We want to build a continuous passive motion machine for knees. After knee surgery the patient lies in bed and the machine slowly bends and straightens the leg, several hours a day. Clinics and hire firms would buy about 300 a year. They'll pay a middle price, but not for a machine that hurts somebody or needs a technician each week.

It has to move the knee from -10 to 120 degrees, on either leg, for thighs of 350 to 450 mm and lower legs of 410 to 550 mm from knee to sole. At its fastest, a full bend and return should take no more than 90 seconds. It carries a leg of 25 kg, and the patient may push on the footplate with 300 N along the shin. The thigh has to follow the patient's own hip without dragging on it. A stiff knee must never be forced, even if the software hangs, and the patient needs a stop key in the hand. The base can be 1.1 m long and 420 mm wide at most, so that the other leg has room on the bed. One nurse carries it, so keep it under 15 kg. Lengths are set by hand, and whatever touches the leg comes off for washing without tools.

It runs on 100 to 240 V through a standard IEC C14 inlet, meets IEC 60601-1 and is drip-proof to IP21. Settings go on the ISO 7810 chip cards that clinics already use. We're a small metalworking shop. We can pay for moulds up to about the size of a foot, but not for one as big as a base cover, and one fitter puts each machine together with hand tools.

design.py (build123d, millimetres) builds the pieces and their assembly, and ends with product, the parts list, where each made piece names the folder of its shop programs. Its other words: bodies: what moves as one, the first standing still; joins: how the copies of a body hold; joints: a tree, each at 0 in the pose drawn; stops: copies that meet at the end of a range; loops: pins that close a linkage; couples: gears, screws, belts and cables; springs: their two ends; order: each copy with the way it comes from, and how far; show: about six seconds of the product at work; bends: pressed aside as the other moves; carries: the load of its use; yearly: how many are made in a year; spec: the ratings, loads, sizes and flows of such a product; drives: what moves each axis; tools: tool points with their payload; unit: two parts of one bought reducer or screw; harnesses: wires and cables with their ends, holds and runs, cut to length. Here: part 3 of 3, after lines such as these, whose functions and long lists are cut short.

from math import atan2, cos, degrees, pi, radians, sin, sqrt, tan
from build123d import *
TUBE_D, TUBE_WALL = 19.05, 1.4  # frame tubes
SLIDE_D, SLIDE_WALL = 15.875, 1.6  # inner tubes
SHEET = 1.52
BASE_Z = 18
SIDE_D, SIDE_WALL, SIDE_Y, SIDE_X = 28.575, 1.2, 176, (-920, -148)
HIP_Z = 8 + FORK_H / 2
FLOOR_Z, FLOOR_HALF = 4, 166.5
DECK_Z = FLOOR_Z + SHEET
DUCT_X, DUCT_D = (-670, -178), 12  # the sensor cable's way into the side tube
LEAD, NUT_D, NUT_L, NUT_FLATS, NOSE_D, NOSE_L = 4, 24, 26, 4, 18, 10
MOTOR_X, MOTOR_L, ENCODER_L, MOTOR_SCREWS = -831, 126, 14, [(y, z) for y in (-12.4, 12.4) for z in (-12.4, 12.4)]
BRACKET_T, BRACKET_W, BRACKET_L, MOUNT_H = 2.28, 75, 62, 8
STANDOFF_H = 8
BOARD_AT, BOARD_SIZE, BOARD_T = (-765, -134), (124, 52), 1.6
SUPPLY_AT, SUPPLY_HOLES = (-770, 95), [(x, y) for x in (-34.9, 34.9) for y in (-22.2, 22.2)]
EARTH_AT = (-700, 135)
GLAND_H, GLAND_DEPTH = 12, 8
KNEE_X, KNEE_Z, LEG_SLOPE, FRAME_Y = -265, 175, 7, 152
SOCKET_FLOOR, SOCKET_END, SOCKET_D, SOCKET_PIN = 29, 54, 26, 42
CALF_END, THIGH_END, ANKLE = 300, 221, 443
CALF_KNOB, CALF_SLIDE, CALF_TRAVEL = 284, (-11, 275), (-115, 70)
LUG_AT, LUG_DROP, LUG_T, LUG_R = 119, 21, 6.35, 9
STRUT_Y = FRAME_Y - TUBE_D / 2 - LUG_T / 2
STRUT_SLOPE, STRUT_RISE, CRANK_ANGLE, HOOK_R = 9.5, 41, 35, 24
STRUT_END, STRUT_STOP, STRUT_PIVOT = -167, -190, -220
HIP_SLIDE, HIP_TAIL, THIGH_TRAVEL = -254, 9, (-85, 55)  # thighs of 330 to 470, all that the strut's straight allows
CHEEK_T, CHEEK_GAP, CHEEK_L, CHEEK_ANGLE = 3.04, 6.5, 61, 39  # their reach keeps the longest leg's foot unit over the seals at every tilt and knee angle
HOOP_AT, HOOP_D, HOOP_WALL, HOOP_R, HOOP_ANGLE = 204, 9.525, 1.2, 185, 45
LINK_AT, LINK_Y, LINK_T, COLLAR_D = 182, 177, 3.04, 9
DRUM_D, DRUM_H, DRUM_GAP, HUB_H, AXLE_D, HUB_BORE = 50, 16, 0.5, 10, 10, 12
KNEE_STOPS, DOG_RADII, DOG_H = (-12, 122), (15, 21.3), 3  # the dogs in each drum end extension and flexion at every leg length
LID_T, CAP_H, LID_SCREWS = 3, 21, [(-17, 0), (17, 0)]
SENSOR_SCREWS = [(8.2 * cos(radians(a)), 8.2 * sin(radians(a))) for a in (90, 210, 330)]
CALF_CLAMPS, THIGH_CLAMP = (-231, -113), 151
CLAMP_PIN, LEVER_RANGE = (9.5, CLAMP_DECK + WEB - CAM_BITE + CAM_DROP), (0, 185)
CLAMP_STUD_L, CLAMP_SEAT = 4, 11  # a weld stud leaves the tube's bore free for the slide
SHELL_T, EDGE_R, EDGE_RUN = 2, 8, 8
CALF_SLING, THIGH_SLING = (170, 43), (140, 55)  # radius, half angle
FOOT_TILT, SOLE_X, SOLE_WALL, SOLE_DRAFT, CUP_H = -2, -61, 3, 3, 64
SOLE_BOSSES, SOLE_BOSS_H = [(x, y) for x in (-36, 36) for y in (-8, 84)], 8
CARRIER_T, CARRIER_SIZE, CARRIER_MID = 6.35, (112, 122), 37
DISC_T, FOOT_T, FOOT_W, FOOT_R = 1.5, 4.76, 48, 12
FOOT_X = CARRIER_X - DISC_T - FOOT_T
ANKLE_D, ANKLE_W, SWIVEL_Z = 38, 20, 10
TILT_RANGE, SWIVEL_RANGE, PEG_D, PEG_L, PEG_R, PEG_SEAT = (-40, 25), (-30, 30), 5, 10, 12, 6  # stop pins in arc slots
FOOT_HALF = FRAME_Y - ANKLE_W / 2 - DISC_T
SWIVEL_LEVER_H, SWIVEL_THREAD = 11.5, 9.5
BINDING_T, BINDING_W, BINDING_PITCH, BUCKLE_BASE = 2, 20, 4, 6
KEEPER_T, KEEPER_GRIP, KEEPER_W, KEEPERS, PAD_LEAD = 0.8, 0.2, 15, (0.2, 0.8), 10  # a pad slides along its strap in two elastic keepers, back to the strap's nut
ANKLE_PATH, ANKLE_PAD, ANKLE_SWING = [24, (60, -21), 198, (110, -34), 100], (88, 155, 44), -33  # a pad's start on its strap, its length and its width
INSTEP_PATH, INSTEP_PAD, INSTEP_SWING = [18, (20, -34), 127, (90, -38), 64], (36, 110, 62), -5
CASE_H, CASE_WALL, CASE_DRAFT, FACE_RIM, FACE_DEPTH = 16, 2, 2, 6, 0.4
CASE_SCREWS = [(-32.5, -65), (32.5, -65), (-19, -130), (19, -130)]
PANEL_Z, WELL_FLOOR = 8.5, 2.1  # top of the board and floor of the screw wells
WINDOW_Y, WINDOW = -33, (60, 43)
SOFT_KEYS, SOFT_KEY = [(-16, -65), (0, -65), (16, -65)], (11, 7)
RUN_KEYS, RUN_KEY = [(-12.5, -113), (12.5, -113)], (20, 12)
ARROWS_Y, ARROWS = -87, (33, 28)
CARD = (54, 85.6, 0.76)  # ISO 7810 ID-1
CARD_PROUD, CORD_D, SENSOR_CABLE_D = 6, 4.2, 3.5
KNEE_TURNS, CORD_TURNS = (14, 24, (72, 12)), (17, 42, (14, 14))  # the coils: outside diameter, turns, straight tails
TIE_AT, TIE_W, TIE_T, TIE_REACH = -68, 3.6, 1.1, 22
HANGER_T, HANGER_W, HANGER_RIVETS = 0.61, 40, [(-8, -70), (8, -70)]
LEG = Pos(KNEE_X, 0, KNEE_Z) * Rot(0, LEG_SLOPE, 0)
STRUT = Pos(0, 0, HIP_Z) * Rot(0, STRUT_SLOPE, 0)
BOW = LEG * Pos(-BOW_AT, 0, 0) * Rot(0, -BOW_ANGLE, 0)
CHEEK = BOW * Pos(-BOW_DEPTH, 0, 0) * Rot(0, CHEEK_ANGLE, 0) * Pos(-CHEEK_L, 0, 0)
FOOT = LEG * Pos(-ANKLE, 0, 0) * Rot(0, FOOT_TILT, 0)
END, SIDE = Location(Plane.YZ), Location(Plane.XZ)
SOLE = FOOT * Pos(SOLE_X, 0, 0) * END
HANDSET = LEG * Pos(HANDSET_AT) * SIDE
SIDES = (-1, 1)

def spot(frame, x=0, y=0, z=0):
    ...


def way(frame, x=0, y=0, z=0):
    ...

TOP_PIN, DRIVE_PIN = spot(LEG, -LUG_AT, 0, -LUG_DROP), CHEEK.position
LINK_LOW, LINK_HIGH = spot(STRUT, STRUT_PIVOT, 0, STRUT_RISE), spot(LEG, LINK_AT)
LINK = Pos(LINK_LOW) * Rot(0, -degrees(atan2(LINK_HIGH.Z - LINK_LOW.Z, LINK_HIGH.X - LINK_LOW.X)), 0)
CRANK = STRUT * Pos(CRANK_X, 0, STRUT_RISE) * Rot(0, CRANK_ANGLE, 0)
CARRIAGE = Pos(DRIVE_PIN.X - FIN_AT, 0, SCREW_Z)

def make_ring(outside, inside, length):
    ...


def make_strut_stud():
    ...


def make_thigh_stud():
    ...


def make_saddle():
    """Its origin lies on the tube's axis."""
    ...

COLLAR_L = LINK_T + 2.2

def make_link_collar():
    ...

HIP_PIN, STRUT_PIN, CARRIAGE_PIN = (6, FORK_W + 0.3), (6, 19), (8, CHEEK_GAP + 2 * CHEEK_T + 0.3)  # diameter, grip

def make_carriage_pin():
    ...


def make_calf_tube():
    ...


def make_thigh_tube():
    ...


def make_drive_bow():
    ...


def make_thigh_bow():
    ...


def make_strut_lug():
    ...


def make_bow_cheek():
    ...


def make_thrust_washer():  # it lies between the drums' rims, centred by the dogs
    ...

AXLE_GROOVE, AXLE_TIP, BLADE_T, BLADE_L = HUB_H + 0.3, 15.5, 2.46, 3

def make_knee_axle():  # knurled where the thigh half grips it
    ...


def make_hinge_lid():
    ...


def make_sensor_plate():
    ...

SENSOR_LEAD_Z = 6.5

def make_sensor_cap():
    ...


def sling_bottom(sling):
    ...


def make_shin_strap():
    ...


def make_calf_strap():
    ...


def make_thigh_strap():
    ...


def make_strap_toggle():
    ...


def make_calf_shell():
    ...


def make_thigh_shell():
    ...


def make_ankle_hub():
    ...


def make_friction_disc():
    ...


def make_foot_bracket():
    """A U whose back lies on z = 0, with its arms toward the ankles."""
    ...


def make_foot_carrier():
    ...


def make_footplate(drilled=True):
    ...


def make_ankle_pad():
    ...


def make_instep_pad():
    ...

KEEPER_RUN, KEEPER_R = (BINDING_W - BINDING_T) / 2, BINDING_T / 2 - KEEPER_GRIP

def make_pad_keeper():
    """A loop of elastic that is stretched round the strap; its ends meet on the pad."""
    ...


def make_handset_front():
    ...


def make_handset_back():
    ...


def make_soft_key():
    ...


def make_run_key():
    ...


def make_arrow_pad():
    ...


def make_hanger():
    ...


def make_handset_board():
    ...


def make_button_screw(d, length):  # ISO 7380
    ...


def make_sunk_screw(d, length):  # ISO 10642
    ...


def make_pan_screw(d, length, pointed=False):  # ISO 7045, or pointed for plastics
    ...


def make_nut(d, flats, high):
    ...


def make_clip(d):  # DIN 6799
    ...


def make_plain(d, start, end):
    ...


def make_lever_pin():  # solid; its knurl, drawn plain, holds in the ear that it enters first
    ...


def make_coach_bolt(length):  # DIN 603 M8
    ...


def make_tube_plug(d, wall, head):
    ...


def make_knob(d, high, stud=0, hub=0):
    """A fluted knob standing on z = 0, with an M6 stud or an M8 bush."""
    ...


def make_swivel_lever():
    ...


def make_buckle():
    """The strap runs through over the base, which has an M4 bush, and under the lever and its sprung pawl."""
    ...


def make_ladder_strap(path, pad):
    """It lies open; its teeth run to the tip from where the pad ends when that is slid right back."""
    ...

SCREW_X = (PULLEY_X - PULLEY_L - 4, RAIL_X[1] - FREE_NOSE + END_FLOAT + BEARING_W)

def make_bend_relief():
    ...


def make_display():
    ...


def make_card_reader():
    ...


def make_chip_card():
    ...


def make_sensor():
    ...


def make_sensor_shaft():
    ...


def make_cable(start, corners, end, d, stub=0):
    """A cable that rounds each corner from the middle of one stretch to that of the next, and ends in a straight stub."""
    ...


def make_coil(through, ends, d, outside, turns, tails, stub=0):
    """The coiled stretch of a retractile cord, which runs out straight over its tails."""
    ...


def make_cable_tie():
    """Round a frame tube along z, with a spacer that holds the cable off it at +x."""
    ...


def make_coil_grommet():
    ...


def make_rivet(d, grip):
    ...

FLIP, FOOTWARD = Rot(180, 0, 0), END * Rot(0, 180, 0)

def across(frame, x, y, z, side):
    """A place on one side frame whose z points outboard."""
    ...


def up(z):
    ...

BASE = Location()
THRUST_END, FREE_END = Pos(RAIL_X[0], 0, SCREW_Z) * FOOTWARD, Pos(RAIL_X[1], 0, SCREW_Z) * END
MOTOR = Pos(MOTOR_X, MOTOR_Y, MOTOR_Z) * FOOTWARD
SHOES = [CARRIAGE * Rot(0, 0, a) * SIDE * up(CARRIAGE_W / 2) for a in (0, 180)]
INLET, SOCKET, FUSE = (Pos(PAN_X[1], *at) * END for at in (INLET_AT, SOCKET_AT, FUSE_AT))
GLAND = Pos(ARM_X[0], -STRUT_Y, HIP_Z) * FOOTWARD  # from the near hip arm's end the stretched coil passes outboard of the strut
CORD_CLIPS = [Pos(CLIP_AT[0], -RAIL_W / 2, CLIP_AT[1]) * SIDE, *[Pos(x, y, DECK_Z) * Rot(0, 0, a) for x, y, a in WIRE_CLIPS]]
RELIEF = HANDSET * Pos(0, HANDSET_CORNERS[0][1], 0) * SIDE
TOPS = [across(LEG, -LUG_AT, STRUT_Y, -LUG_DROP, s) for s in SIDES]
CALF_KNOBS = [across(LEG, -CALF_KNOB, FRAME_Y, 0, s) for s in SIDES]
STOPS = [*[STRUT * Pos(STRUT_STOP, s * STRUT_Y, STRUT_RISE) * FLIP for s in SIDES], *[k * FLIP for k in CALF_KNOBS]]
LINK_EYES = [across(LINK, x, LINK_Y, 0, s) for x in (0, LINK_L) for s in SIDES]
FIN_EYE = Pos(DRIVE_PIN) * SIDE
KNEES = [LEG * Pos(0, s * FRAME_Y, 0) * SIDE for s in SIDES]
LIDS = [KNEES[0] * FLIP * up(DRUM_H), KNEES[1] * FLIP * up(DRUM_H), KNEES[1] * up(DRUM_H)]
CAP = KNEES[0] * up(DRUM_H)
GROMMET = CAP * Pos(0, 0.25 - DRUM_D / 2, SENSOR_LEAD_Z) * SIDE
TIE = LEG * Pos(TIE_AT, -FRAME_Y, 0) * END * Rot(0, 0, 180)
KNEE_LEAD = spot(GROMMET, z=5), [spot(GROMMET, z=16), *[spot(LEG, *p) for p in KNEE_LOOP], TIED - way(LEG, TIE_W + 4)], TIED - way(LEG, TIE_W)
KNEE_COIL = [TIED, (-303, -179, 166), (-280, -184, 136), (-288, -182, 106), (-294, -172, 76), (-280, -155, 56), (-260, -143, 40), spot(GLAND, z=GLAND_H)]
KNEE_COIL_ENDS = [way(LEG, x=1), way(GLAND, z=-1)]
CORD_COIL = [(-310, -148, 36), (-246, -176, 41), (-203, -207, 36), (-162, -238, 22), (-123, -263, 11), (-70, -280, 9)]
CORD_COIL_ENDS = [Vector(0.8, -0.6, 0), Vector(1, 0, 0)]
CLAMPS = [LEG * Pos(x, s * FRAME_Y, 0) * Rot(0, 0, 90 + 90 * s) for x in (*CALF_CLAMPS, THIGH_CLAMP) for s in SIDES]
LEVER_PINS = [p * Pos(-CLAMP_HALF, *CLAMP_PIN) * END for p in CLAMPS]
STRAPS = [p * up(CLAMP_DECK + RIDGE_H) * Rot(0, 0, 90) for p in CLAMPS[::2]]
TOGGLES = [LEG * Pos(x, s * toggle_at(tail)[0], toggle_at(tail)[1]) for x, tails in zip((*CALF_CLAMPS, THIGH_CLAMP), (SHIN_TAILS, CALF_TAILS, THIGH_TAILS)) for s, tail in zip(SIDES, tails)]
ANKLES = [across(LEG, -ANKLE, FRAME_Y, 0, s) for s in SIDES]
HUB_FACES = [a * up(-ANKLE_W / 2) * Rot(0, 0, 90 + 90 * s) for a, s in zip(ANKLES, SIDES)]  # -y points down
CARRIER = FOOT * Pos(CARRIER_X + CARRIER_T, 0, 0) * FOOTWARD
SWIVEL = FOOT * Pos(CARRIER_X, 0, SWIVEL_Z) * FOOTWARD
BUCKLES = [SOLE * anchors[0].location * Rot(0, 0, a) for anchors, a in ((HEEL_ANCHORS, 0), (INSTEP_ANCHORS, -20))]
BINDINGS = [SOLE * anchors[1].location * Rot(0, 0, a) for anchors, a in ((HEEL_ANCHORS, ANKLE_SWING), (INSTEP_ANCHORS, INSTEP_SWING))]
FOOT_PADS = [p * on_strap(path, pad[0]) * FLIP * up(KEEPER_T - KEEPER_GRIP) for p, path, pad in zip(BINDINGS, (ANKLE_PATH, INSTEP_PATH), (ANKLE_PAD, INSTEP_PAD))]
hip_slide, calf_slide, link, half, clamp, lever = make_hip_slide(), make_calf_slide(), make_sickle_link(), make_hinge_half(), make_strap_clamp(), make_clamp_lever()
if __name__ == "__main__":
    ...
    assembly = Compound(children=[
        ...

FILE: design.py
        *[p * up(SLIDE_D / 2 + 12) * make_knob(25, 13, 12) for p in CALF_KNOBS],  # Calf knob
        *[across(STRUT, STRUT_PIVOT, STRUT_Y + TUBE_D / 2, STRUT_RISE, s) * make_strut_stud() for s in SIDES],  # Strut stud
        *[across(LEG, LINK_AT, FRAME_Y + TUBE_D / 2, 0, s) * make_thigh_stud() for s in SIDES],  # Thigh stud
        *[across(LEG, LINK_AT, FRAME_Y, 0, s) * make_saddle() for s in SIDES],  # Saddle
        *[LINK * Pos(0, s * (LINK_Y + 0.1 + LINK_T / 2) + LINK_T / 2, 0) * SIDE * link for s in SIDES],  # Sickle link
        *[p * make_link_collar() for p in LINK_EYES],  # Link collar
        *[p * up(COLLAR_L) * make_button_screw(6, 16) for p in LINK_EYES],  # Link screw

        *[LEG * Pos(0, s * FRAME_Y, 0) * make_calf_tube() for s in SIDES],  # Calf tube
        BOW * make_drive_bow(),  # Drive bow-1
        *[CHEEK * Pos(0, s * (CHEEK_GAP + CHEEK_T) / 2 + CHEEK_T / 2, 0) * SIDE * make_bow_cheek() for s in SIDES],  # Bow cheek
        FIN_EYE * up(CHEEK_GAP / 2 + CHEEK_T) * FLIP * make_carriage_pin(),  # Carriage pin-1
        FIN_EYE * up(CHEEK_GAP / 2 + CHEEK_T - CARRIAGE_PIN[1] - 0.75) * make_clip(8),  # Carriage clip-1
        *[LEG * Pos(-LUG_AT, s * STRUT_Y + LUG_T / 2, -LUG_DROP) * SIDE * make_strut_lug() for s in SIDES],  # Strut lug
        *[p * up(-3) * make_ring(8, 6, 6) for p in TOPS],  # Lug bush
        *[LEG * Pos(0, s * FRAME_Y, 0) * make_thigh_tube() for s in SIDES],  # Thigh tube
        LEG * Pos(HOOP_AT, 0, 0) * make_thigh_bow(),  # Thigh bow-1
        *[LEG * Pos(THIGH_END, s * FRAME_Y, 0) * END * make_tube_plug(TUBE_D, TUBE_WALL, 3) for s in SIDES],  # Thigh plug
        *[k * turn * half for turn in (Rot(0, 0, 180), FLIP) for k in KNEES],  # Hinge half
        *[k * Pos(x, 0, -12) * make_ring(4, 2.4, 24) for x in (-SOCKET_PIN, SOCKET_PIN) for k in KNEES],  # Socket pin
        *[k * make_knee_axle() for k in KNEES],  # Knee axle
        *[k * up(-DRUM_GAP) * make_thrust_washer() for k in KNEES],  # Thrust washer
        *[k * up(HUB_H - 8) * make_ring(HUB_BORE, AXLE_D, 8) for k in KNEES],  # Knee bush
        *[k * up(AXLE_GROOVE + 0.05) * make_clip(10) for k in KNEES],  # Knee clip
        *[p * make_hinge_lid() for p in LIDS],  # Hinge lid
        *[p * Pos(x, y, LID_T) * make_pan_screw(2.9, 9.5, True) for p in LIDS for x, y in LID_SCREWS],  # Lid screw
        CAP * make_sensor_plate(),  # Sensor plate-1
        CAP * up(SHEET) * make_sensor(),  # Knee potentiometer-1
        KNEES[0] * make_sensor_shaft(),  # Potentiometer shaft-1
        *[CAP * Pos(x, y, 0) * FLIP * make_pan_screw(2.5, 5) for x, y in SENSOR_SCREWS],  # Sensor screw
        CAP * make_sensor_cap(),  # Sensor cap-1
        *[CAP * Pos(x, y, CAP_H - 2.5) * make_pan_screw(2.9, 25, True) for x, y in LID_SCREWS],  # Cap screw

        *[p * clamp for p in CLAMPS],  # Strap clamp
        *[p * up(TUBE_D / 2) * make_plain(3, 0, CLAMP_STUD_L) for p in CLAMPS],  # Clamp stud
        *[p * up(CLAMP_SEAT) * make_nut(3, 5.5, 2.4) for p in CLAMPS],  # Clamp nut
        *[p * Pos(0, *CLAMP_PIN) * lever for p in CLAMPS],  # Clamp lever
        *[p * make_lever_pin() for p in LEVER_PINS],  # Lever pin
        STRAPS[0] * make_shin_strap(),  # Shin strap-1
        STRAPS[1] * make_calf_strap(),  # Calf strap-1
        STRAPS[2] * make_thigh_strap(),  # Thigh strap-1
        *[p * make_strap_toggle() for p in TOGGLES],  # Strap toggle
        LEG * up(sling_bottom(CALF_SLING)) * make_calf_shell(),  # Calf shell-1
        LEG * up(sling_bottom(THIGH_SLING)) * make_thigh_shell(),  # Thigh shell-1

        *[p * calf_slide for p in ANKLES],  # Calf slide
        *[p * make_ankle_hub() for p in ANKLES],  # Ankle hub
        *[p * make_friction_disc() for p in (*[a * up(-DISC_T) for a in HUB_FACES], SWIVEL)],  # Friction disc
        *[p * make_ring(PEG_D, 3, PEG_L) for p in (*[a * Pos(0, -PEG_R, PEG_SEAT - PEG_L) for a in HUB_FACES], SWIVEL * Pos(0, -PEG_R, -PEG_SEAT))],  # Stop pin
        *[across(FOOT, 0, FOOT_HALF - FOOT_T, 0, s) * FLIP * make_coach_bolt(35) for s in SIDES],  # Ankle bolt
        *[p * up(ANKLE_W / 2) * make_knob(36, 13) for p in ANKLES],  # Ankle knob
        FOOT * Pos(FOOT_X, 0, 0) * END * make_foot_bracket(),  # Foot bracket-1
        CARRIER * make_foot_carrier(),  # Foot carrier-1
        SWIVEL * up(-CARRIER_T) * FLIP * make_coach_bolt(20),  # Swivel bolt-1
        SWIVEL * up(DISC_T + FOOT_T) * Rot(0, 0, 14) * make_swivel_lever(),  # Swivel lever-1
        SOLE * make_footplate(),  # Footplate-1
        *[CARRIER * Pos(x, y, 0) * make_ring(5, 4, -8) for x, y in SOLE_BOSSES],  # Sole insert
        *[CARRIER * Pos(x, y, CARRIER_T) * make_sunk_screw(4, 12) for x, y in SOLE_BOSSES],  # Sole screw
        *[p * make_buckle() for p in BUCKLES],  # Buckle
        BINDINGS[0] * make_ladder_strap(ANKLE_PATH, ANKLE_PAD),  # Ankle strap-1
        BINDINGS[1] * make_ladder_strap(INSTEP_PATH, INSTEP_PAD),  # Instep strap-1
        FOOT_PADS[0] * make_ankle_pad(),  # Ankle pad-1
        FOOT_PADS[1] * make_instep_pad(),  # Instep pad-1
        *[p * Pos(share * pad[1], 0, -2 * (KEEPER_R + KEEPER_T)) * Rot(0, 0, 90) * make_pad_keeper() for p, pad in zip(FOOT_PADS, (ANKLE_PAD, INSTEP_PAD)) for share in KEEPERS],  # Pad keeper
        *[p * up(-SOLE_WALL) * FLIP * make_button_screw(4, 8) for p in BUCKLES],  # Buckle screw
        *[p * up(-SOLE_WALL) * FLIP * make_button_screw(4, 10) for p in BINDINGS],  # Strap screw
        *[p * up(BINDING_T) * make_nut(4, 7, 5) for p in BINDINGS],  # Strap nut

        HANDSET * make_handset_front(),  # Handset front-1
        HANDSET * make_handset_back(),  # Handset back-1
        HANDSET * up(PANEL_Z - BOARD_T) * make_handset_board(),  # Handset board-1
        HANDSET * Pos(0, WINDOW_Y, PANEL_Z) * make_display(),  # Display-1
        HANDSET * make_card_reader(),  # Card reader-1
        HANDSET * Pos(0, CARD_PROUD - CARD[1] / 2, 0.3) * make_chip_card(),  # Chip card-1
        *[HANDSET * Pos(x, y, PANEL_Z) * make_soft_key() for x, y in SOFT_KEYS],  # Soft key
        HANDSET * Pos(0, ARROWS_Y, PANEL_Z) * make_arrow_pad(),  # Arrow pad-1
        HANDSET * Pos(*RUN_KEYS[0], PANEL_Z) * make_run_key(),  # Start key-1
        HANDSET * Pos(*RUN_KEYS[1], PANEL_Z) * make_run_key(),  # Stop key-1
        *[HANDSET * Pos(x, y, PANEL_Z - BOARD_T - WELL_FLOOR) * FLIP * make_pan_screw(2.9, 9.5, True) for x, y in CASE_SCREWS],  # Handset screw
        RELIEF * make_bend_relief(),  # Bend relief-1
        HANDSET * Pos(0, HANGER_RIVETS[0][1], -CASE_H) * FLIP * Rot(0, 0, 90) * make_hanger(),  # Handset hanger-1
        *[HANDSET * Pos(x, y, CASE_WALL - CASE_H) * make_rivet(3, 2.6) for x, y in HANGER_RIVETS],  # Hanger rivet
        BASE * make_coil(KNEE_COIL, KNEE_COIL_ENDS, SENSOR_CABLE_D, *KNEE_TURNS, stub=GLAND_H + GLAND_DEPTH),  # Knee coil-1
        BASE * make_cable(*KNEE_LEAD, SENSOR_CABLE_D, stub=TIE_W),  # Knee lead-1
        TIE * make_cable_tie(),  # Cable tie-1
        GROMMET * make_coil_grommet(),  # Coil grommet-1
        BASE * make_coil(CORD_COIL, CORD_COIL_ENDS, CORD_D, *CORD_TURNS),  # Cord coil-1
    ])


def n(name, *numbers):
    """Copies by number; a single number n stands for 1 to n."""
    return [f"{name}-{k}" for k in (range(1, numbers[0] + 1) if len(numbers) == 1 else numbers)]


def one(*names):
    return [f"{name}-1" for name in names]


def two(*names):
    return [copy for name in names for copy in n(name, 2)]


def joined(how, these, those):
    return [[a, b, how] for a, b in zip(these, those if len(those) > 1 else those * len(these))]


def made(material, finish, *names):
    return {name: {"folder": name.lower().replace(" ", "_"), "material": material, "finish": finish} for name in names}


def unit(name, material, finish, grams, *threads):
    return {"bought": name, "material": material, "finish": finish, "grams": grams, **({"threads": list(threads)} if threads else {})}


def thread(male, d, pitch, start, end):
    return {"male": male, "d": d, "pitch": pitch, "from": start, "to": end}


def put(copies, direction=None, travel=40, **more):
    return {"put": [copies] if isinstance(copies, str) else copies, **({"from": direction, "travel": travel} if direction is not None else {}), **more}


def down(copies, places, travel=40, sign=1):
    """One step for each copy, which comes in along the z of its place."""
    return [put(copy, way(place, z=sign), travel) for copy, place in zip(copies, places)]


def group(name, *steps):
    return {"group": name, "steps": list(steps)}


X, Y, Z = Vector(1, 0, 0), Vector(0, 1, 0), Vector(0, 0, 1)
STEEL, STAINLESS, WHITE, BLACK, BLUE = "mild steel S235", "stainless steel 304", "#f0efe4 paint", "black plastic", "#3f63b8 plastic"
GEARMOTOR = "suppressed DC gear motor 42 mm with Hall encoder, 24 V 40 W, 14:1, 1 N m at 255 rpm"
BALL_SCREW = "rolled ball screw 12 x 4 with machined ends and a round nut"
POTENTIOMETER = "conductive plastic potentiometer 22 mm, 5 kOhm, with a spring clip blade"
THRUST_BEARING = "angular contact ball bearing 708A, 8 x 22 x 7"
SENSOR_CABLE = "coiled cable 3 x 0.14 with a moulded grommet and straight tails, extends to 700"
# The knee works from -10 to 120 degrees at every leg length, and two degrees beyond each end the dogs in its drums meet: at the drawn length at the ends
# of this stroke, and over all lengths at carriage -68 and 566, just short of the rail's ends. The controller checks the potentiometer against the motor's encoder.
STROKE = (-12.4, 525.9)

# The spindle nut, the clamp nuts and the pulley, slide block, link and stop screws go in with thread lock, which is not drawn
PIECES = {
    **made(STEEL, WHITE, "Side tube", "Handle bar", "Hip arm", "Hip fork"),
    **made("steel DC01", WHITE, "Pan", "Cross member", "Belt cover"),
    **made("galvanised steel DX51D", "zinc steel", "Motor bracket", "Sensor plate"),
    **made(STEEL, "zinc steel", "Bearing retainer", "Nut yoke"),
    **made("rubber NBR", "black rubber", "Belt buffer", "Friction disc"),
    **made("ABS V0", BLUE, "Hood", "Cross cover"),
    **made("PA12", BLUE, "Grip liner"),
    **made("ABS", "grey plastic", "Hood post", "Rim post", "Cover post"),
    **made("aluminium 6063-T6", "aluminium", "Rail"),
    **made("silicone", "#ebe6d4 rubber", "Slot seal", "Gib cord"),
    **made("aluminium 6061-T6", "aluminium", "Thrust block", "End block", "Carriage"),
    **made("aluminium 6061-T6", "#b9bcbe anodised", "Sickle link"),
    **made("aluminium 6061-T6", "black anodised", "Ankle hub", "Foot carrier", "Strut collar"),
    **made("acetal (POM)", BLACK, "Slide block", "Gib", "Thrust washer", "Hinge lid"),

    **made(STAINLESS, "stainless steel", "Hip slide", "Strut tube", "Strut crank", "Clevis", "Boss", "Strut stud", "Thigh stud", "Calf tube", "Drive bow", "Bow cheek",
           "Strut lug", "Thigh tube", "Thigh bow", "Calf slide", "Foot bracket"),
    "Handset hanger": {"folder": "handset_hanger", "material": "stainless spring steel 301", "finish": "stainless steel", "flexible": True},
    **made("stainless steel 303", "stainless steel", "Hip pin", "Strut pin", "Carriage pin", "Knee axle", "Pulley spacer"),
    **made("brass C360", "brass", "Link collar"),
    **made("PA12", BLACK, "Saddle", "Sensor cap"),
    **made("PA6-GF30", BLACK, "Hinge half", "Strap clamp", "Clamp lever"),
    **made("fabric", "white fabric", "Shin strap", "Calf strap", "Thigh strap"),
    **made("fabric", "black fabric", "Pad keeper"),
    **made("PP", "white plastic", "Calf shell", "Thigh shell", "Strap toggle"),
    **made("ABS", "#f4f3ea plastic", "Footplate"),
    **made("foam", "black foam", "Ankle pad", "Instep pad", "Hood gasket"),
    **made("ABS", "#e6e6e0 plastic", "Handset front", "Handset back"),
    **made("silicone", "#3f72b8 rubber", "Soft key", "Arrow pad"),
    "Start key": {"folder": "run_key", "material": "silicone", "finish": "#74b043 rubber"},
    "Stop key": {"folder": "run_key", "material": "silicone", "finish": "#d2453c rubber"},
    **made("FR4", "green", "Motor board", "Handset board"),
    **{name: {"bought": size} for name, size in {
        "Base pad": "FOOT 20x4", "Fork pad": "FOOT 10x8", "Cover screw": "TAPPING 3.5x13", "Thrust block screw": "ISO7380 M4x20", "End block screw": "ISO7380 M4x16",
        "Rail screw": "ISO7380 M5x10", "End bearing outer": "BEARING 608", "End bearing inner": "BEARING 608", "Slide block screw": "ISO10642 M3x8",
        "Pulley screw": "ISO4026 M4x5", "Spindle nut": "ISO4035 M8x1", "Motor screw with thread lock": "ISO7380 M4x8", "Mount screw": "ISO7380 M4x6", "Mount nut": "ISO10511 M4",
        "Standoff": "STANDOFF M3x8", "Board screw": "ISO7045 M3x6", "Earth stud": "STUD M4x12", "Earth nut": "ISO4032 M4", "Pin clip": "DIN6799 5",
        "Carriage clip": "DIN6799 6", "Knee clip": "DIN6799 8", "Lid screw": "TAPPING 2.9x9.5",
        "Sensor screw": "ISO7045 M2.5x5", "Cap screw": "TAPPING 2.9x25", "Sole insert": "INSERT M4x8", "Sole screw": "ISO10642 M4x12", "Strap nut": "ISO10511 M4",
        "Handset screw": "TAPPING 2.9x9.5", "Hanger rivet": "RIVET 3x2.6", "Grip screw": "TAPPING 3.5x25", "Belt cover nut": "CLINCH M3", "Belt cover screw": "ISO7045 M3x6",
        "Collar nut": "CLINCH M6"}.items()},
    "Strap screw": {"bought": "ISO7380 M4x10", "finish": "stainless steel"},
    "Buckle screw": {"bought": "ISO7380 M4x8", "finish": "stainless steel"},
    "Link screw": {"bought": "ISO7380 M6x16", "finish": "stainless steel"},
    "Earth washer": unit("serrated lock washer DIN 6798 A 4.3", "spring steel", "zinc steel", 0.2),
    "Clamp nut": {"bought": "ISO4032 M3", "finish": "stainless steel"},
    "Clamp stud": unit("flangeless tip-ignition weld stud M3 x 4", STAINLESS, "stainless steel", 0.2, thread(True, 3, 0.5, [0, 0, 0], [0, 0, CLAMP_STUD_L])),
    "Base plug": unit("ribbed plug for 28.6 tube", "HDPE", "white plastic", 4),
    "Thigh plug": unit("ribbed plug for 19 tube", "HDPE", BLACK, 2),
    "Thrust bearing outer": unit(THRUST_BEARING, "bearing steel 100Cr6", "steel", 8),
    "Thrust bearing inner": unit(THRUST_BEARING, "bearing steel 100Cr6", "steel", 4),
    "Ball screw": unit(BALL_SCREW, "steel C45", "steel", 595, thread(True, 8, 1, [SCREW_X[0] + 7, 0, 0], [SCREW_X[0], 0, 0])),
    "Ball nut": unit(BALL_SCREW, "bearing steel 100Cr6", "steel", 80, thread(True, NOSE_D, 1, [0, 0, 0], [0, 0, -NOSE_L])),
    "Pulley": unit("timing pulley HTD 5M, 18 teeth, bore 8", "aluminium 6061-T6", "aluminium", 22, thread(False, 4, 0.7, [0, 9, 3], [0, 4, 3])),
    "Belt": unit("timing belt HTD 225-5M-9", "rubber CR", "black rubber", 8),
    "Gearmotor": unit(GEARMOTOR, STEEL, "zinc steel", 735, *[thread(False, 4, 0.7, [x, y, 0], [x, y, -8]) for x, y in MOTOR_SCREWS]),
    "Motor shaft": unit(GEARMOTOR, "steel C45", "steel", 15),
    "Motor mount": unit("rubber mount 15 x 8, M4 stud and M4 bush", "rubber NR", "black rubber", 6, thread(False, 4, 0.7, [0, 0, 0], [0, 0, 5]),
                        thread(True, 4, 0.7, [0, 0, MOUNT_H], [0, 0, MOUNT_H + 8])),
    "Power supply": unit("encapsulated medical power supply 3 x 2 inch, 100-240 V to 24 V 65 W", "PBT-GF30 V0", BLACK, 170),
    "Mains inlet": unit("IEC C14 snap-in inlet 250 V with two-pole switch and two fuses T1A", "PA6 V0", BLACK, 45),
    "Handset socket": unit("push-pull panel socket, 5 pins", "brass C360", "chrome", 12, thread(True, 12, 1, [0, 0, 0], [0, 0, -10])),
    "Fuse holder": unit("panel fuse holder 5 x 20 with fuse T2.5A", "PA6 V0", BLACK, 8, thread(True, 12, 1, [0, 0, 0], [0, 0, -10])),
    "Sensor gland": unit("ribbed push-in cable gland for a 19 bore and 3.5 cable", "PA6", "#d7d7d2 plastic", 6),
    "Panel nut": unit("panel nut M12 x 1", "brass C360", "chrome", 2, thread(False, 12, 1, [0, 0, 0], [0, 0, 3])),
    "Cord plug": unit("push-pull plug, 5 pins", "brass C360", "chrome", 18),
    "Cord clip": unit("self-adhesive cable clip for 4 mm", "PA6", "white plastic", 1),
    **{name: unit(f"sintered bronze bush {size}", "sintered bronze", "bronze", grams) for name, size, grams in (
        ("Fin bush", "8 x 10 x 6", 1.1), ("Hip bush", "6 x 8 x 16", 2.3), ("Lug bush", "6 x 8 x 6", 0.9), ("Knee bush", "10 x 12 x 8", 1.8))},
    "Stop screw": unit("dog point set screw ISO 4028 M6 x 12, thread lock", STAINLESS, "stainless steel", 2, thread(True, 6, 1, [0, 0, 0], [0, 0, -9])),
    "Thigh knob": unit("fluted knob screw 34 with a long hub, M6 x 30", "PA6-GF30", BLACK, 24, thread(True, 6, 1, [0, 0, 0], [0, 0, -30])),
    "Calf knob": unit("fluted knob screw 25, M6 x 12", "PA6-GF30", BLACK, 10, thread(True, 6, 1, [0, 0, 0], [0, 0, -12])),
    "Ankle knob": unit("fluted knob nut 36, M8", "PA6-GF30", BLACK, 22, thread(False, 8, 1.25, [0, 0, 0], [0, 0, 10])),
    "Swivel lever": unit("clamping lever nut 100, M8", "PA6-GF30", BLACK, 40, thread(False, 8, 1.25, [0, 0, 0], [0, 0, SWIVEL_THREAD])),
    "Ankle bolt": unit("square neck bolt DIN 603 M8 x 35", STAINLESS, "stainless steel", 20, thread(True, 8, 1.25, [0, 0, -22], [0, 0, -35])),
    "Swivel bolt": unit("square neck bolt DIN 603 M8 x 20", STAINLESS, "stainless steel", 15, thread(True, 8, 1.25, [0, 0, -6], [0, 0, -20])),
    "Socket pin": unit("spring pin ISO 8752 4 x 24", "stainless spring steel 301", "blackened steel", 1.5),
    "Stop pin": unit("spring pin ISO 8752 5 x 10", "stainless spring steel 301", "stainless steel", 1),
    "Lever pin": unit("solid hinge pin 3 h9 x 45, knurled at one end", "stainless steel 303", "stainless steel", 2.5),
    "Knee potentiometer": unit(POTENTIOMETER, "aluminium 6061-T6", "blue plastic", 14, *[thread(False, 2.5, 0.45, [x, y, 0], [x, y, 5]) for x, y in SENSOR_SCREWS]),
    "Potentiometer shaft": unit(POTENTIOMETER, STAINLESS, "stainless steel", 3),
    "Knee coil": unit(SENSOR_CABLE, "TPU", "black rubber", 14),
    "Knee lead": unit(SENSOR_CABLE, "TPU", "black rubber", 3),
    "Coil grommet": unit(SENSOR_CABLE, "TPU", "black rubber", 0.5),
    "Cable tie": unit("cable tie 3.6 x 140 with a spacer", "PA6", BLACK, 0.8),
    "Cord coil": unit("coiled cable 5 x 0.14 with straight tails, extends to 1200", "TPU", "#c4c4c0 rubber", 40),
    "Buckle": unit("ratchet buckle for 20 mm ladder strap, M4 bush", "PA6", BLACK, 14, thread(False, 4, 0.7, [0, 0, 0], [0, 0, BUCKLE_BASE])),
    "Ankle strap": unit("toothed ladder strap 20 x 420", "TPU", BLACK, 19),
    "Instep strap": unit("toothed ladder strap 20 x 290", "TPU", BLACK, 13),
    "Bend relief": unit("cable bend relief grommet for 4.2 cable", "TPE", "grey rubber", 2),
    "Display": unit("2.8 inch TFT display module, SPI, 5 V", "glass", "#4a4d5c plastic", 28),
    "Card reader": unit("chip card reader ISO 7816 with spring clip contacts", "PBT-GF30", BLACK, 12),
    "Chip card": unit("memory chip card ISO 7810 ID-1", "PVC", "#a8302c plastic", 5),
}

SLINGS = one("Shin strap", "Calf strap", "Thigh strap")
SLING_ENDS = [strap for strap in SLINGS for _ in SIDES]
HANDSET_PARTS = [*one("Handset front", "Handset back", "Handset board", "Display", "Card reader", "Chip card", "Arrow pad", "Start key", "Stop key", "Bend relief", "Handset hanger"),
                 *n("Soft key", 3), *n("Handset screw", 4), *n("Hanger rivet", 2)]

# The cord's coil lies loose on the bed and counts to the base; the handset counts to the calf frame that it hangs on
BODIES = {
    "base": one("Pan", "Rail"),
    "motor shaft": ["Motor shaft-1", "Pulley-2", "Pulley screw-2"],
    "spindle": [*one("Ball screw", "Pulley", "Pulley screw", "Pulley spacer", "Spindle nut", "End bearing inner"), *n("Thrust bearing inner", 2)],
    "carriage": [*one("Carriage", "Ball nut", "Nut yoke", "Fin bush"), *two("Slide block", "Gib", "Gib cord"), *n("Slide block screw", 4)],
    "hip slides": two("Hip slide", "Hip bush"),
    "struts": [*two("Strut tube", "Strut crank", "Clevis", "Strut pin", "Boss", "Stop screw", "Strut collar", "Collar nut", "Thigh knob", "Strut stud", "Link collar", "Link screw"),
               *n("Pin clip", 3, 4)],
    "links": two("Sickle link"),
    "calf": [*one("Drive bow", "Carriage pin", "Carriage clip", "Sensor plate", "Knee potentiometer", "Sensor cap", "Coil grommet", "Knee lead", "Cable tie", "Shin strap", "Calf strap", "Calf shell"),
             *two("Calf tube", "Bow cheek", "Strut lug", "Lug bush", "Hinge half", "Socket pin", "Knee bush", "Cap screw", "Calf knob"),
             *n("Boss", 3, 4, 5, 6), *n("Stop screw", 3, 4), "Hinge lid-3", *n("Lid screw", 5, 6), *n("Sensor screw", 3),
             *n("Strap clamp", 4), *n("Clamp stud", 4), *n("Clamp nut", 4), *n("Lever pin", 4), *n("Strap toggle", 4), *HANDSET_PARTS],
    "thigh": [*one("Thigh bow", "Potentiometer shaft", "Thigh strap", "Thigh shell"),
              *two("Thigh tube", "Thigh plug", "Thigh stud", "Saddle", "Knee axle", "Thrust washer", "Knee clip", "Hinge lid"), *n("Lid screw", 4),
              *[c for name in ("Hinge half", "Socket pin", "Link collar", "Link screw") for c in n(name, 3, 4)],
              *[c for name in ("Strap clamp", "Clamp stud", "Clamp nut", "Lever pin", "Strap toggle") for c in n(name, 5, 6)]],
    "calf slides": two("Calf slide", "Ankle hub", "Friction disc", "Stop pin"),
    "foot bracket": ["Foot bracket-1", *two("Ankle bolt", "Ankle knob")],
    "footplate": [*one("Footplate", "Foot carrier", "Swivel bolt", "Swivel lever", "Ankle strap", "Instep strap", "Ankle pad", "Instep pad"), "Friction disc-3", "Stop pin-3",
                  *n("Sole insert", 4), *n("Sole screw", 4), *n("Pad keeper", 4), *two("Buckle", "Buckle screw", "Strap screw", "Strap nut")],
    **{f"lever {k}": [lever] for k, lever in enumerate(n("Clamp lever", 6), 1)},
}

JOINS = [
    # MIG on the base, TIG on the stainless frames; the beads are not drawn
    *[[a, b, "weld"] for a in two("Side tube") for b in one("Handle bar", "Pan", "Cross member")],
    *joined("weld", two("Hip arm"), one("Cross member")), *joined("weld", two("Hip fork"), two("Hip arm")),
    *joined("weld", two("Strut crank", "Boss", "Strut stud"), two("Strut tube") * 3), *joined("weld", two("Clevis"), two("Strut crank")),
    *joined("weld", [*two("Strut lug"), *n("Boss", 3, 4, 5, 6)], two("Calf tube") * 3), *joined("weld", two("Calf tube", "Bow cheek"), one("Drive bow")),
    *joined("weld", two("Thigh tube"), one("Thigh bow")), *joined("weld", two("Thigh stud"), two("Thigh tube")),
    *joined("weld", n("Clamp stud", 6), two("Calf tube", "Calf tube", "Thigh tube")),  # capacitor discharge
    *joined("press", n("Base plug", 4), two("Side tube") * 2), *joined("press", two("Thigh plug"), two("Thigh tube")),  # their ribs are drawn plain
    *joined("press", [*n("Standoff", 8), "Earth stud-1", *two("Belt cover nut")], one("Pan")), *joined("press", two("Collar nut"), two("Strut collar")),  # self-clinching
    *joined("press", ["Fin bush-1", *two("Hip bush", "Lug bush", "Knee bush")], ["Carriage-1", *two("Hip slide", "Strut lug", "Hinge half")]),
    *joined("press", two("Knee axle"), n("Hinge half", 3, 4)), *joined("press", n("Socket pin", 4), two("Calf tube", "Thigh tube")),
    *joined("press", n("Lever pin", 6), n("Strap clamp", 6)), ["End bearing inner-1", "Ball screw-1", "press"],
    ["Cord plug-1", "Handset socket-1", "press"],  # it latches, and lets go when its sleeve is pulled
    *joined("glue", n("Base pad", 6), one("Pan") * 3 + one("Cross member") * 3), *joined("glue", two("Fork pad"), two("Hip fork")),
    *joined("glue", [*n("Hood post", 4), *n("Rim post", 4), "Grip liner-1"], one("Hood")), *joined("glue", two("Cover post"), one("Cross cover")),
    *joined("glue", [*two("Slot seal"), *one("Hood gasket", "Belt buffer", "Cord clip")], one("Rail")), *joined("glue", n("Cord clip", 2, 3, 4), one("Pan")),
    ["Knee coil-1", "Sensor gland-1", "press"],  # the gland's cap nut squeezes a seal round the jacket
    ["Sensor gland-1", "Hip arm-1", "press"], *joined("tie", one("Calf tube", "Knee lead"), one("Cable tie")), ["Potentiometer shaft-1", "Knee axle-1", "clamp"],
    ["Mains inlet-1", "Pan-1", "snap"], *joined("glue", two("Strut collar"), two("Strut tube")),  # retaining compound; the leg's weight bears on the collar's shoulder
    *joined("press", n("Stop pin", 3), [*two("Ankle hub"), "Foot carrier-1"]),
    *joined("press", n("Sole insert", 4), one("Footplate")),  # knurled and set hot
    *joined("press", n("Strap toggle", 6), SLING_ENDS),  # a thumb pushes it into its loop and out again
    *joined("sew", SLINGS, one("Calf shell", "Calf shell", "Thigh shell")),
    *joined("glue", n("Pad keeper", 4), one("Ankle pad", "Ankle pad", "Instep pad", "Instep pad")),
    *joined("press", n("Pad keeper", 4), one("Ankle strap", "Ankle strap", "Instep strap", "Instep strap")),  # the elastic grips, and a hand slides it along
    *joined("solder", one("Display", "Card reader"), one("Handset board")),
    ["Chip card-1", "Card reader-1", "clamp"], ["Handset hanger-1", "Calf tube-1", "clamp"],  # springs hold both, and a hand pulls them off
]


def hinge(name, on, moves, at, axis=Y, **more):
    return {"name": name, "type": "hinge", "on": on, "moves": moves, "at": at, "axis": axis, **more}


def slide(name, on, moves, at, axis, travel, **more):
    return {"name": name, "type": "slide", "on": on, "moves": moves, "at": at, "axis": axis, "range": travel, **more}


CAMS = list(zip(n("Clamp lever", 6), SLING_ENDS))

# The carriage alone is driven. Each length and the foot's tilt is held by a knob on both sides, of which one side is named;
# the knobs and the swivel lever turn, but are drawn tight and have no joints
JOINTS = [
    slide("carriage", "base", "carriage", CARRIAGE.position, X, STROKE),
    hinge("spindle", "base", "spindle", THRUST_END.position, X),
    hinge("motor", "base", "motor shaft", MOTOR.position, X),
    hinge("base pivot", "base", "hip slides", STRUT.position, range=[-5, 87]),
    slide("thigh length", "hip slides", "struts", spot(STRUT, STRUT_END, 0, STRUT_RISE), way(STRUT, x=-1), THIGH_TRAVEL, holds_by=["Strut collar-1", "Hip slide-1"], after={"carriage": 150}),  # set with the knee bent
    hinge("strut top", "struts", "calf", TOP_PIN, -Y, range=[-9, 116]),
    hinge("knee", "calf", "thigh", LEG.position, range=KNEE_STOPS),
    hinge("link", "struts", "links", LINK_LOW, -Y, range=[-5, 90]),
    slide("calf length", "calf", "calf slides", spot(LEG, -CALF_END), way(LEG, x=-1), CALF_TRAVEL, holds_by=["Calf knob-1", "Calf slide-1"]),
    hinge("foot tilt", "calf slides", "foot bracket", FOOT.position, range=TILT_RANGE, holds_by=["Friction disc-1", "Foot bracket-1"]),
    hinge("foot swivel", "foot bracket", "footplate", SWIVEL.position, way(FOOT, x=1), range=SWIVEL_RANGE, holds_by=["Friction disc-3", "Foot bracket-1"]),
    *[hinge(f"strap clamp {k}", "calf" if k < 5 else "thigh", f"lever {k}", spot(p, 0, *CLAMP_PIN), way(p, x=-1), range=LEVER_RANGE, holds_by=pair)
      for k, (p, pair) in enumerate(zip(CLAMPS, CAMS), 1)],
]

ALONG, OVER, FACE = way(LEG, x=1), way(LEG, z=1), way(HANDSET, z=1)

# The belt is looped over its pulleys on the bench, the coils are laid in by their tails, and each knee clip is lowered into its drum and pushed on sideways
ORDER = [
    put("Pan-1"), put("Side tube-1", -Y), put("Cross member-1", Y), put("Handle bar-1", Y), put("Side tube-2", Y),
    put(two("Hip arm"), X, 80), put(two("Hip fork"), X),
    put([*n("Standoff", 8), "Earth stud-1"], -Z), put(two("Belt cover nut"), X), put([*n("Base pad", 6), *two("Fork pad")], -Z), put(n("Base plug", 2), -X), put(n("Base plug", 3, 4), X),
    group("screw", put(one("Ball screw", "Ball nut")), put("Nut yoke-1", -X, 150), put(one("End bearing outer", "End bearing inner"), X)),
    group("carriage", put("Carriage-1"), put("Fin bush-1", Y), put("@screw", -Z), *down(two("Slide block"), SHOES),
          *down([n("Slide block screw", 2), n("Slide block screw", 3, 4)], SHOES), put(two("Gib cord"), Z), put(two("Gib"), Z)),
    group("rail", put("Rail-1"), put("@carriage", -X, 730), put("Thrust block-1", -X, 60),
          *[put([f"Thrust bearing outer-{k}", f"Thrust bearing inner-{k}"], -X, 60) for k in (1, 2)],
          put("Bearing retainer-1", -X), put(n("Thrust block screw", 4), -X), put("End block-1", X),
          put(n("End block screw", 4), X), put("Pulley spacer-1", -X), put("Slot seal-1", -Y), put("Slot seal-2", Y), put(one("Cord clip", "Belt buffer"), -Y)),
    put(n("Cord clip", 2, 3), Z), put("@rail", Z, 80), put(n("Rail screw", 4), -Z),
    group("motor", put("Motor bracket-1"), put(n("Motor mount", 4), -Z), put(n("Mount nut", 4), Z), put(one("Gearmotor", "Motor shaft"), X),
          put(n("Motor screw with thread lock", 4), -X)),
    put("@motor", Z, 80), group("belt", put(two("Pulley")), put("Belt-1", in_place="wound")), put("@belt", -X, 30), put("Spindle nut-1", -X, 15), put(two("Pulley screw"), Z),
    put(n("Mount screw", 4), -Z), put("Belt cover-1", -X, 28), put(two("Belt cover screw"), -X, 15),
    put(one("Mains inlet", "Handset socket", "Fuse holder"), X), put(n("Panel nut", 2), -X, 30), put("Sensor gland-1", -X),
    put(one("Motor board", "Power supply"), Z, 70), put([*n("Board screw", 8), "Cord clip-4"], Z), put("Earth washer-1", Z), put("Earth nut-1", Z),
    put("Hood gasket-1", Z), group("hood", put("Hood-1"), put([*n("Hood post", 4), *n("Rim post", 4), "Grip liner-1"], -Z)), put("@hood", Z, 110),
    group("cover", put("Cross cover-1"), put(two("Cover post"), -Z)), put("@cover", Z, 80), put([*n("Cover screw", 10), *two("Grip screw")], -Z),
    *[step for k, s in zip((1, 2), SIDES) for step in (
        group(f"strut {k}", put(f"Strut tube-{k}"), put(f"Strut crank-{k}", way(CRANK, x=-1)), put(f"Clevis-{k}", way(CRANK, x=-1)), put(f"Boss-{k}", way(STRUT, z=-1)),
              put(f"Strut stud-{k}", Y * s), put(f"Strut collar-{k}", way(STRUT, x=1)), put(f"Collar nut-{k}", -Y * s), put(f"Hip slide-{k}", way(STRUT, x=1), 130),
              put(f"Hip bush-{k}", Y * s), put(f"Stop screw-{k}", way(STRUT, z=-1)), put(f"Thigh knob-{k}", Y * s)),
        put(f"@strut {k}", Z, 80), put(f"Hip pin-{k}", Y * s), put(f"Pin clip-{k}", way(STRUT, x=-1), 12),
        group(f"hinge {k}", put(f"Hinge half-{k + 2}"), put(f"Knee axle-{k}", Y), put(f"Thrust washer-{k}", -Y), put(f"Hinge half-{k}", -Y), put(f"Knee bush-{k}", -Y),
              put(f"Knee clip-{k}", -Y)))],
    group("thigh frame", put("Thigh bow-1"), put(two("Thigh tube"), OVER), put("Thigh stud-1", -Y), put("Thigh stud-2", Y), put(n("Clamp stud", 5, 6), OVER),
          put(two("Thigh plug"), ALONG)),
    group("leg frame", put("Drive bow-1"), put(two("Calf tube"), OVER), put(two("Bow cheek"), way(CHEEK, x=-1)), put("Strut lug-1", Y), put("Strut lug-2", -Y),
          put(n("Boss", 3, 6), Y), put(n("Boss", 4, 5), -Y), put(n("Clamp stud", 4), OVER), *down(two("Lug bush"), TOPS, sign=-1), put("@hinge 1", ALONG), put("@hinge 2", ALONG),
          put(two("Socket pin"), -Y), put("@thigh frame", ALONG), put(n("Socket pin", 3, 4), -Y)),
    put("@leg frame", Z, 80), *down(two("Strut pin"), TOPS), put(n("Pin clip", 3, 4), -ALONG, 12), put("Carriage pin-1", -Y), put("Carriage clip-1", -X, 15),
    *down(two("Saddle"), TOPS), *down(two("Sickle link"), TOPS), *down(n("Link collar", 4), LINK_EYES), *down(n("Link screw", 4), LINK_EYES),
    group("sensor", put("Sensor plate-1"), put(one("Knee potentiometer", "Potentiometer shaft"), -Y), put(n("Sensor screw", 3), Y)),
    put("@sensor", -Y), put(one("Knee coil", "Knee lead", "Coil grommet"), in_place="threaded"), put("Cable tie-1", in_place="tied"), put("Sensor cap-1", -Y), put(two("Cap screw"), -Y),
    *down(n("Hinge lid", 3), LIDS), put(n("Lid screw", 4), Y), put(n("Lid screw", 5, 6), -Y),
    put(n("Strap clamp", 6), OVER), put(n("Clamp nut", 6), OVER),
    group("calf sling", put("Calf shell-1"), put(SLINGS[:2], -OVER)), group("thigh sling", put("Thigh shell-1"), put(SLINGS[2], -OVER)),
    put("@calf sling", OVER, 120), put("@thigh sling", OVER, 120), put(n("Clamp lever", 6), OVER), *down(n("Lever pin", 6), LEVER_PINS, 50, -1), put(n("Strap toggle", 6), ALONG),
    group("sole", put("Footplate-1"), put(n("Sole insert", 4), way(CARRIER, z=1)), *down([*two("Buckle"), *one("Ankle strap", "Instep strap")], BUCKLES + BINDINGS),
          *down(two("Buckle screw", "Strap screw"), BUCKLES + BINDINGS, 20, -1), *down(two("Strap nut"), BINDINGS, 20),
          *[step for k, (name, place) in enumerate(zip(("Ankle", "Instep"), FOOT_PADS)) for step in (
              group(f"{name} pad", put(f"{name} pad-1"), put(n("Pad keeper", 2 * k + 1, 2 * k + 2), way(place, z=-1))), put(f"@{name} pad", along=f"{name} strap-1"))],
          group("carrier", put("Foot carrier-1"), put(["Swivel bolt-1", "Stop pin-3"], way(CARRIER, z=-1))), put("@carrier", way(CARRIER, z=1)), put(n("Sole screw", 4), way(CARRIER, z=1))),
    put(two("Calf slide"), -ALONG, 150), *down(n("Stop screw", 3, 4), STOPS[2:]), *down(two("Calf knob"), CALF_KNOBS), put(two("Ankle hub"), -ALONG),
    *down(two("Friction disc"), ANKLES, sign=-1), put("Foot bracket-1", -ALONG, 60), *down(two("Stop pin", "Ankle bolt"), ANKLES * 2, 50, -1), *down(two("Ankle knob"), ANKLES),
    put("Friction disc-3", way(FOOT, x=1)), put("@sole", way(FOOT, x=1), 30), put("Swivel lever-1", way(FOOT, x=-1)),
    group("panel", put("Handset board-1"), put("Display-1", FACE), put("Card reader-1", -FACE)),
    group("back", put("Handset back-1"), put("Handset hanger-1", -FACE), put(two("Hanger rivet"), FACE)),
    group("handset", put("Handset front-1"), put([*n("Soft key", 3), *one("Arrow pad", "Start key", "Stop key")], -FACE), put("@panel", -FACE), put("Bend relief-1", -FACE),
          put("@back", -FACE), put(n("Handset screw", 4), -FACE), put("Chip card-1", OVER, 90)),
    put("@handset", OVER, 60), put("Cord coil-1", in_place="threaded"), put("Cord plug-1", X),
]


def terminal(on, by, at, out, **more):
    return {"on": on, "by": by, "at": at, "out": out, **more}


def socket(ref, board="Motor board-1", **more):
    return {"board": board, "ref": ref, **more}


def clip(k, **more):
    return {"by": f"Cord clip-{k}", "at": spot(CORD_CLIPS[k - 1], z=1.6 + CORD_D / 2), "along": way(CORD_CLIPS[k - 1], x=1), **more}


def cores(nets):
    return [[net, str(k), str(k), colour, amps] for k, (net, colour, amps) in enumerate(nets, 1)]


SENSOR_CORES = [("+5V", "brown", 0.001), ("WIPER", "white", 0.001), ("GND", "green", 0.001)]
ENCODER_CORES = [("+5V", "brown", 0.01), ("GND", "green", 0.01), ("HALL_A", "blue", 0.001), ("HALL_B", "violet", 0.001)]
HANDSET_CORES = [("+5V", "red", 0.2), ("GND", "black", 0.2), ("TX", "yellow", 0.01), ("RX", "green", 0.01), ("STOP", "white", 0.01)]

# Rails: mains through the inlet's switch and two T1A fuses to the supply; 24 V 2.7 A from it through the T2.5A fuse to J1 of the motor board;
#   5 V 0.5 A from U2 on that board for its controller, the knee sensor, the encoder and the handset.
# Motor: 1.7 A rated, from bridge U1 through relay K1 and J2 ("Motor"); at rest K1 shorts it as a brake. The bridge limits it to 1.15 A (670 N; a leg of
#   25 kg needs 600 at the most), and to 0.74 A (340 N) while it lets the knee down. Without the controller, comparators U5 lower the limit to 340 N from
#   25 degrees on and to 210 N from 60 on, which is meant to keep the knee under 100 N m (still to be tested, and perhaps too much for an operated knee), and end flexion at 121 degrees or when a sensor wire breaks.
# Motor encoder: two Hall channels on J5 ("Encoder").
# Knee potentiometer: analogue input on J3 ("Knee sensor", knee coil, "Sensor to board").
# Handset: serial line on J4 ("Handset socket", "Cord to base", cord coil, "Cord to handset"). Its stop key opens a loop with a core of its own:
#   the key, a broken core or a pulled plug drops K1, and latch U4 keeps it off.
HARNESSES = [
    {"name": "Mains", "after": "Cord clip-4",
     "ends": {"inlet": terminal("Mains inlet-1", "spade 4.8", spot(INLET, 7, 0, -24), -X, row=Y, pitch=10),
              "supply": terminal("Power supply-1", "JST VH 3", (SUPPLY_AT[0] + 33, SUPPLY_AT[1], FLOOR_Z + STANDOFF_H + 11), Z, row=Y)},
     "runs": [{"via": ["inlet", 95, (-722, 95, 44), "supply"], "cover": "sleeve"}],
     "wires": [["L", "inlet.1", "supply.1", "0.75 mm2 brown 600 V", 0.7], ["N", "inlet.2", "supply.3", "0.75 mm2 blue 600 V", 0.7]]},
    {"name": "Earth", "after": "Cord clip-4",
     "ends": {"inlet": terminal("Mains inlet-1", "spade 4.8", spot(INLET, 20, -9, -24), -X), "stud": terminal("Earth stud-1", "ring M4", (*EARTH_AT, DECK_Z), -Y, row=Z)},
     "runs": [["inlet", 60, "stud"]],
     "wires": [["PE", "inlet.1", "stud.1", "0.75 mm2 green-yellow"]]},
    {"name": "Supply", "after": "Cord clip-4",
     "ends": {"supply": terminal("Power supply-1", "JST VH 4", (SUPPLY_AT[0] - 33, SUPPLY_AT[1], FLOOR_Z + STANDOFF_H + 11), Z, row=Y),
              "fuse": terminal("Fuse holder-1", "spade 4.8", spot(FUSE, z=-28), -X, row=Y, pitch=7), "board": socket("J1")},
     "holds": {"far": clip(2), "near": clip(3), "floor": clip(4), "fork": {"at": (-795, -98, 42), "along": X}},
     "runs": [["supply", 120, (-830, 85, 45), (-850, 55, 12), "far", 60, "near", 150, (-850, -70, 8), (-849, -100, 10), (-836, -116, 28), (-816, -101, 42), "fork", 85, "floor", 75, "fuse"],
              ["fork", 60, (-785, -112, 48), "board"]],
     "wires": [["+24V", "supply.1", "fuse.1", "AWG20 red", 2.5], ["VIN", "fuse.2", "board.1", "AWG20 orange", 2.5], ["GND", "supply.4", "board.3", "AWG20 black", 2.5]]},
    {"name": "Motor", "after": "Cord clip-4",
     "ends": {"motor": terminal("Gearmotor-1", "lead", spot(MOTOR, 0, 9, -MOTOR_L), X, row=Z, pitch=4), "board": socket("J2")},
     "runs": [{"via": ["motor", 110, (-689, -90, 47), (-722, -125, 47), "board"], "cover": "twisted"}],
     "wires": [["MOTOR_A", "motor.1", "board.1", "AWG20 red", 1.7], ["MOTOR_B", "motor.2", "board.2", "AWG20 black", 1.7]]},
    {"name": "Encoder", "after": "Cord clip-4",
     "ends": {"motor": terminal("Gearmotor-1", "lead", spot(MOTOR, 9, -4, -MOTOR_L), X, row=Z, pitch=1.5), "board": socket("J5")},
     "runs": [{"via": ["motor", 145, (-694, -92, 34), (-730, -102, 36), (-765, -125, 42), "board"], "cover": "sleeve"}],
     "wires": [[net, f"motor.{k}", f"board.{k}", f"AWG26 {colour}", amps] for k, (net, colour, amps) in enumerate(ENCODER_CORES, 1)]},
    {"name": "Handset socket", "after": "Cord clip-4",
     "ends": {"socket": terminal("Handset socket-1", "solder", spot(SOCKET, z=-14), -X, row=Y, pitch=1.8), "board": socket("J4")},
     "runs": [{"via": ["socket", 95, (-668, -100, 14), "board"], "cover": "grey sleeve"}],
     "wires": [[net, f"socket.{k}", f"board.{k}", f"AWG26 {colour}", amps] for k, (net, colour, amps) in enumerate(HANDSET_CORES, 1)]},
    # Each coiled cable runs through unbroken: its two straight tails are the two harnesses that start on it
    {"name": "Knee sensor", "after": "Coil grommet-1",
     "ends": {"coil": terminal("Coil grommet-1", "lead", spot(GROMMET, z=-4.3), OVER, row=ALONG, pitch=1.2),
              "sensor": terminal("Knee potentiometer-1", "solder", spot(CAP, 0, -11, SENSOR_LEAD_Z), -OVER, row=ALONG, pitch=2)},
     "runs": [["coil", 8.5, "sensor"]],
     "wires": [[net, f"coil.{k}", f"sensor.{k}", f"AWG26 {colour}", amps] for k, (net, colour, amps) in enumerate(SENSOR_CORES, 1)]},
    {"name": "Sensor to board", "after": "Cord clip-4",
     "ends": {"coil": terminal("Knee coil-1", "lead", spot(GLAND, z=-GLAND_DEPTH), X, after="Knee coil-1"), "board": socket("J3", fitted_in_place=True)},
     "runs": [["coil", 605, (DUCT_X[1] - 6, -STRUT_Y - 2, HIP_Z), (DUCT_X[1], -160, BASE_Z), (DUCT_X[1] - 20, -SIDE_Y - 2, BASE_Z), (DUCT_X[0] + 20, -SIDE_Y - 2, BASE_Z),
               (DUCT_X[0], -162, BASE_Z), "board"]],
     "cables": [{"kind": "3x0.14 black PUR cable", "d": SENSOR_CABLE_D, "from": "coil", "to": "board", "cores": cores(SENSOR_CORES)}]},
    {"name": "Cord to base", "after": "Cord plug-1",
     "ends": {"coil": terminal("Cord coil-1", "lead", CORD_COIL[0], -CORD_COIL_ENDS[0]), "plug": terminal("Handset socket-1", "push-pull 5", spot(SOCKET, z=36), X, drawn="Cord plug-1")},
     "holds": {"rail": clip(1)},
     "runs": [["coil", 190, "rail", 155, "plug"]],
     "cables": [{"kind": "5x0.14 light grey PUR cable", "d": CORD_D, "from": "coil", "to": "plug", "cores": cores(HANDSET_CORES)}]},
    {"name": "Cord to handset", "after": "Bend relief-1",
     "ends": {"handset": socket("J1", "Handset board-1", fitted_in_place=True), "coil": terminal("Cord coil-1", "lead", CORD_COIL[-1], CORD_COIL_ENDS[1], after="Cord coil-1")},
     "holds": {"relief": {"by": "Bend relief-1", "at": spot(RELIEF, z=5), "along": OVER}},
     "runs": [["handset", 44, "relief", 680, (-440, -185, 62), (-400, -160, 40), (-330, -135, 12), (-245, -145, 25), (-205, -147, 50), (-150, -158, 47), (-107, -168, 25),
               (-69, -182, 5), (-30, -235, 4), "coil"]],
     "cables": [{"kind": "5x0.14 light grey PUR cable", "d": CORD_D, "from": "handset", "to": "coil", "cores": cores(HANDSET_CORES)}]},
]

product = {
    "name": "Knee CPM rehabilitation machine",
    "yearly": 300,
    "pieces": PIECES,
    "bodies": BODIES,
    "joins": JOINS,
    "joints": JOINTS,
    "loops": [{"between": ["calf", "carriage"], "at": DRIVE_PIN, "axis": Y}, {"between": ["links", "thigh"], "at": LINK_HIGH, "axis": Y}],
    "couples": [{"follows": "spindle", "drive": "carriage", "ratio": -360 / LEAD, "between": ["Ball screw-1", "Ball nut-1"], "unit": True},
                {"follows": "motor", "drive": "spindle", "between": ["Pulley-2", "Pulley-1"], "belt": "Belt-1"}],
    "stops": [*[{"joint": "knee", "at": end, "between": ["Hinge half-1", "Hinge half-3"]} for end in KNEE_STOPS],
              *[{"joint": "thigh length", "at": end, "between": ["Stop screw-1", "Hip slide-1"]} for end in THIGH_TRAVEL],
              *[{"joint": "calf length", "at": end, "between": ["Stop screw-3", "Calf slide-1"]} for end in CALF_TRAVEL],
              *[{"joint": "foot tilt", "at": end, "between": ["Stop pin-1", "Foot bracket-1"]} for end in TILT_RANGE],
              *[{"joint": "foot swivel", "at": end, "between": ["Stop pin-3", "Foot bracket-1"]} for end in SWIVEL_RANGE]],
    "bends": [*[[seal, "Carriage-1"] for seal in two("Slot seal")], *[[strap, lever] for lever, strap in CAMS]],
    # 1 N m on a lead of 4 at 86% through belt and screw gives 1350 N, of which the slide blocks' friction leaves 1010; 255 rpm gives 17 mm a second.
    # That is the drive's own rating: the motor board holds it lower, to spare the knee
    "drives": [{"joint": "carriage", "by": ["Gearmotor-1", "Motor shaft-1"], "rated": 1000, "peak": 1500, "speed": 17}],
    "tools": [{"on": "Calf shell-1", "at": spot(LEG, sum(CALF_CLAMPS) / 2, 0, sling_bottom(CALF_SLING) + SHELL_T), "payload_kg": 25}],
    "springs": [{"copy": "Knee coil-1", "from": ["base", KNEE_COIL[-1]], "to": ["calf", KNEE_COIL[0]]}],  # a coiled cable that stretches as the knee rises and carries nothing
    "harnesses": HARNESSES,
    "order": ORDER,
    "show": [{"move": {"carriage": 500, "thigh length": 0}, "seconds": 3}, {"move": {"foot tilt": 15, "foot swivel": 15}, "seconds": 0.8},
             {"move": {"carriage": 0, "thigh length": 0, "foot tilt": 0, "foot swivel": 0}, "seconds": 3}],
    "carries": [{"on": one("Calf shell", "Thigh shell"), "newtons": 250}],
    "spec": {"size": [960, None, None], "grams": 12000, "volts": 230, "watts": 65, "ip": 21,
             "loads": [{"on": "Footplate-1", "newtons": 300, "way": way(SOLE, z=-1), "at": spot(SOLE, 0, SWIVEL_Z, SOLE_WALL)}]},
}
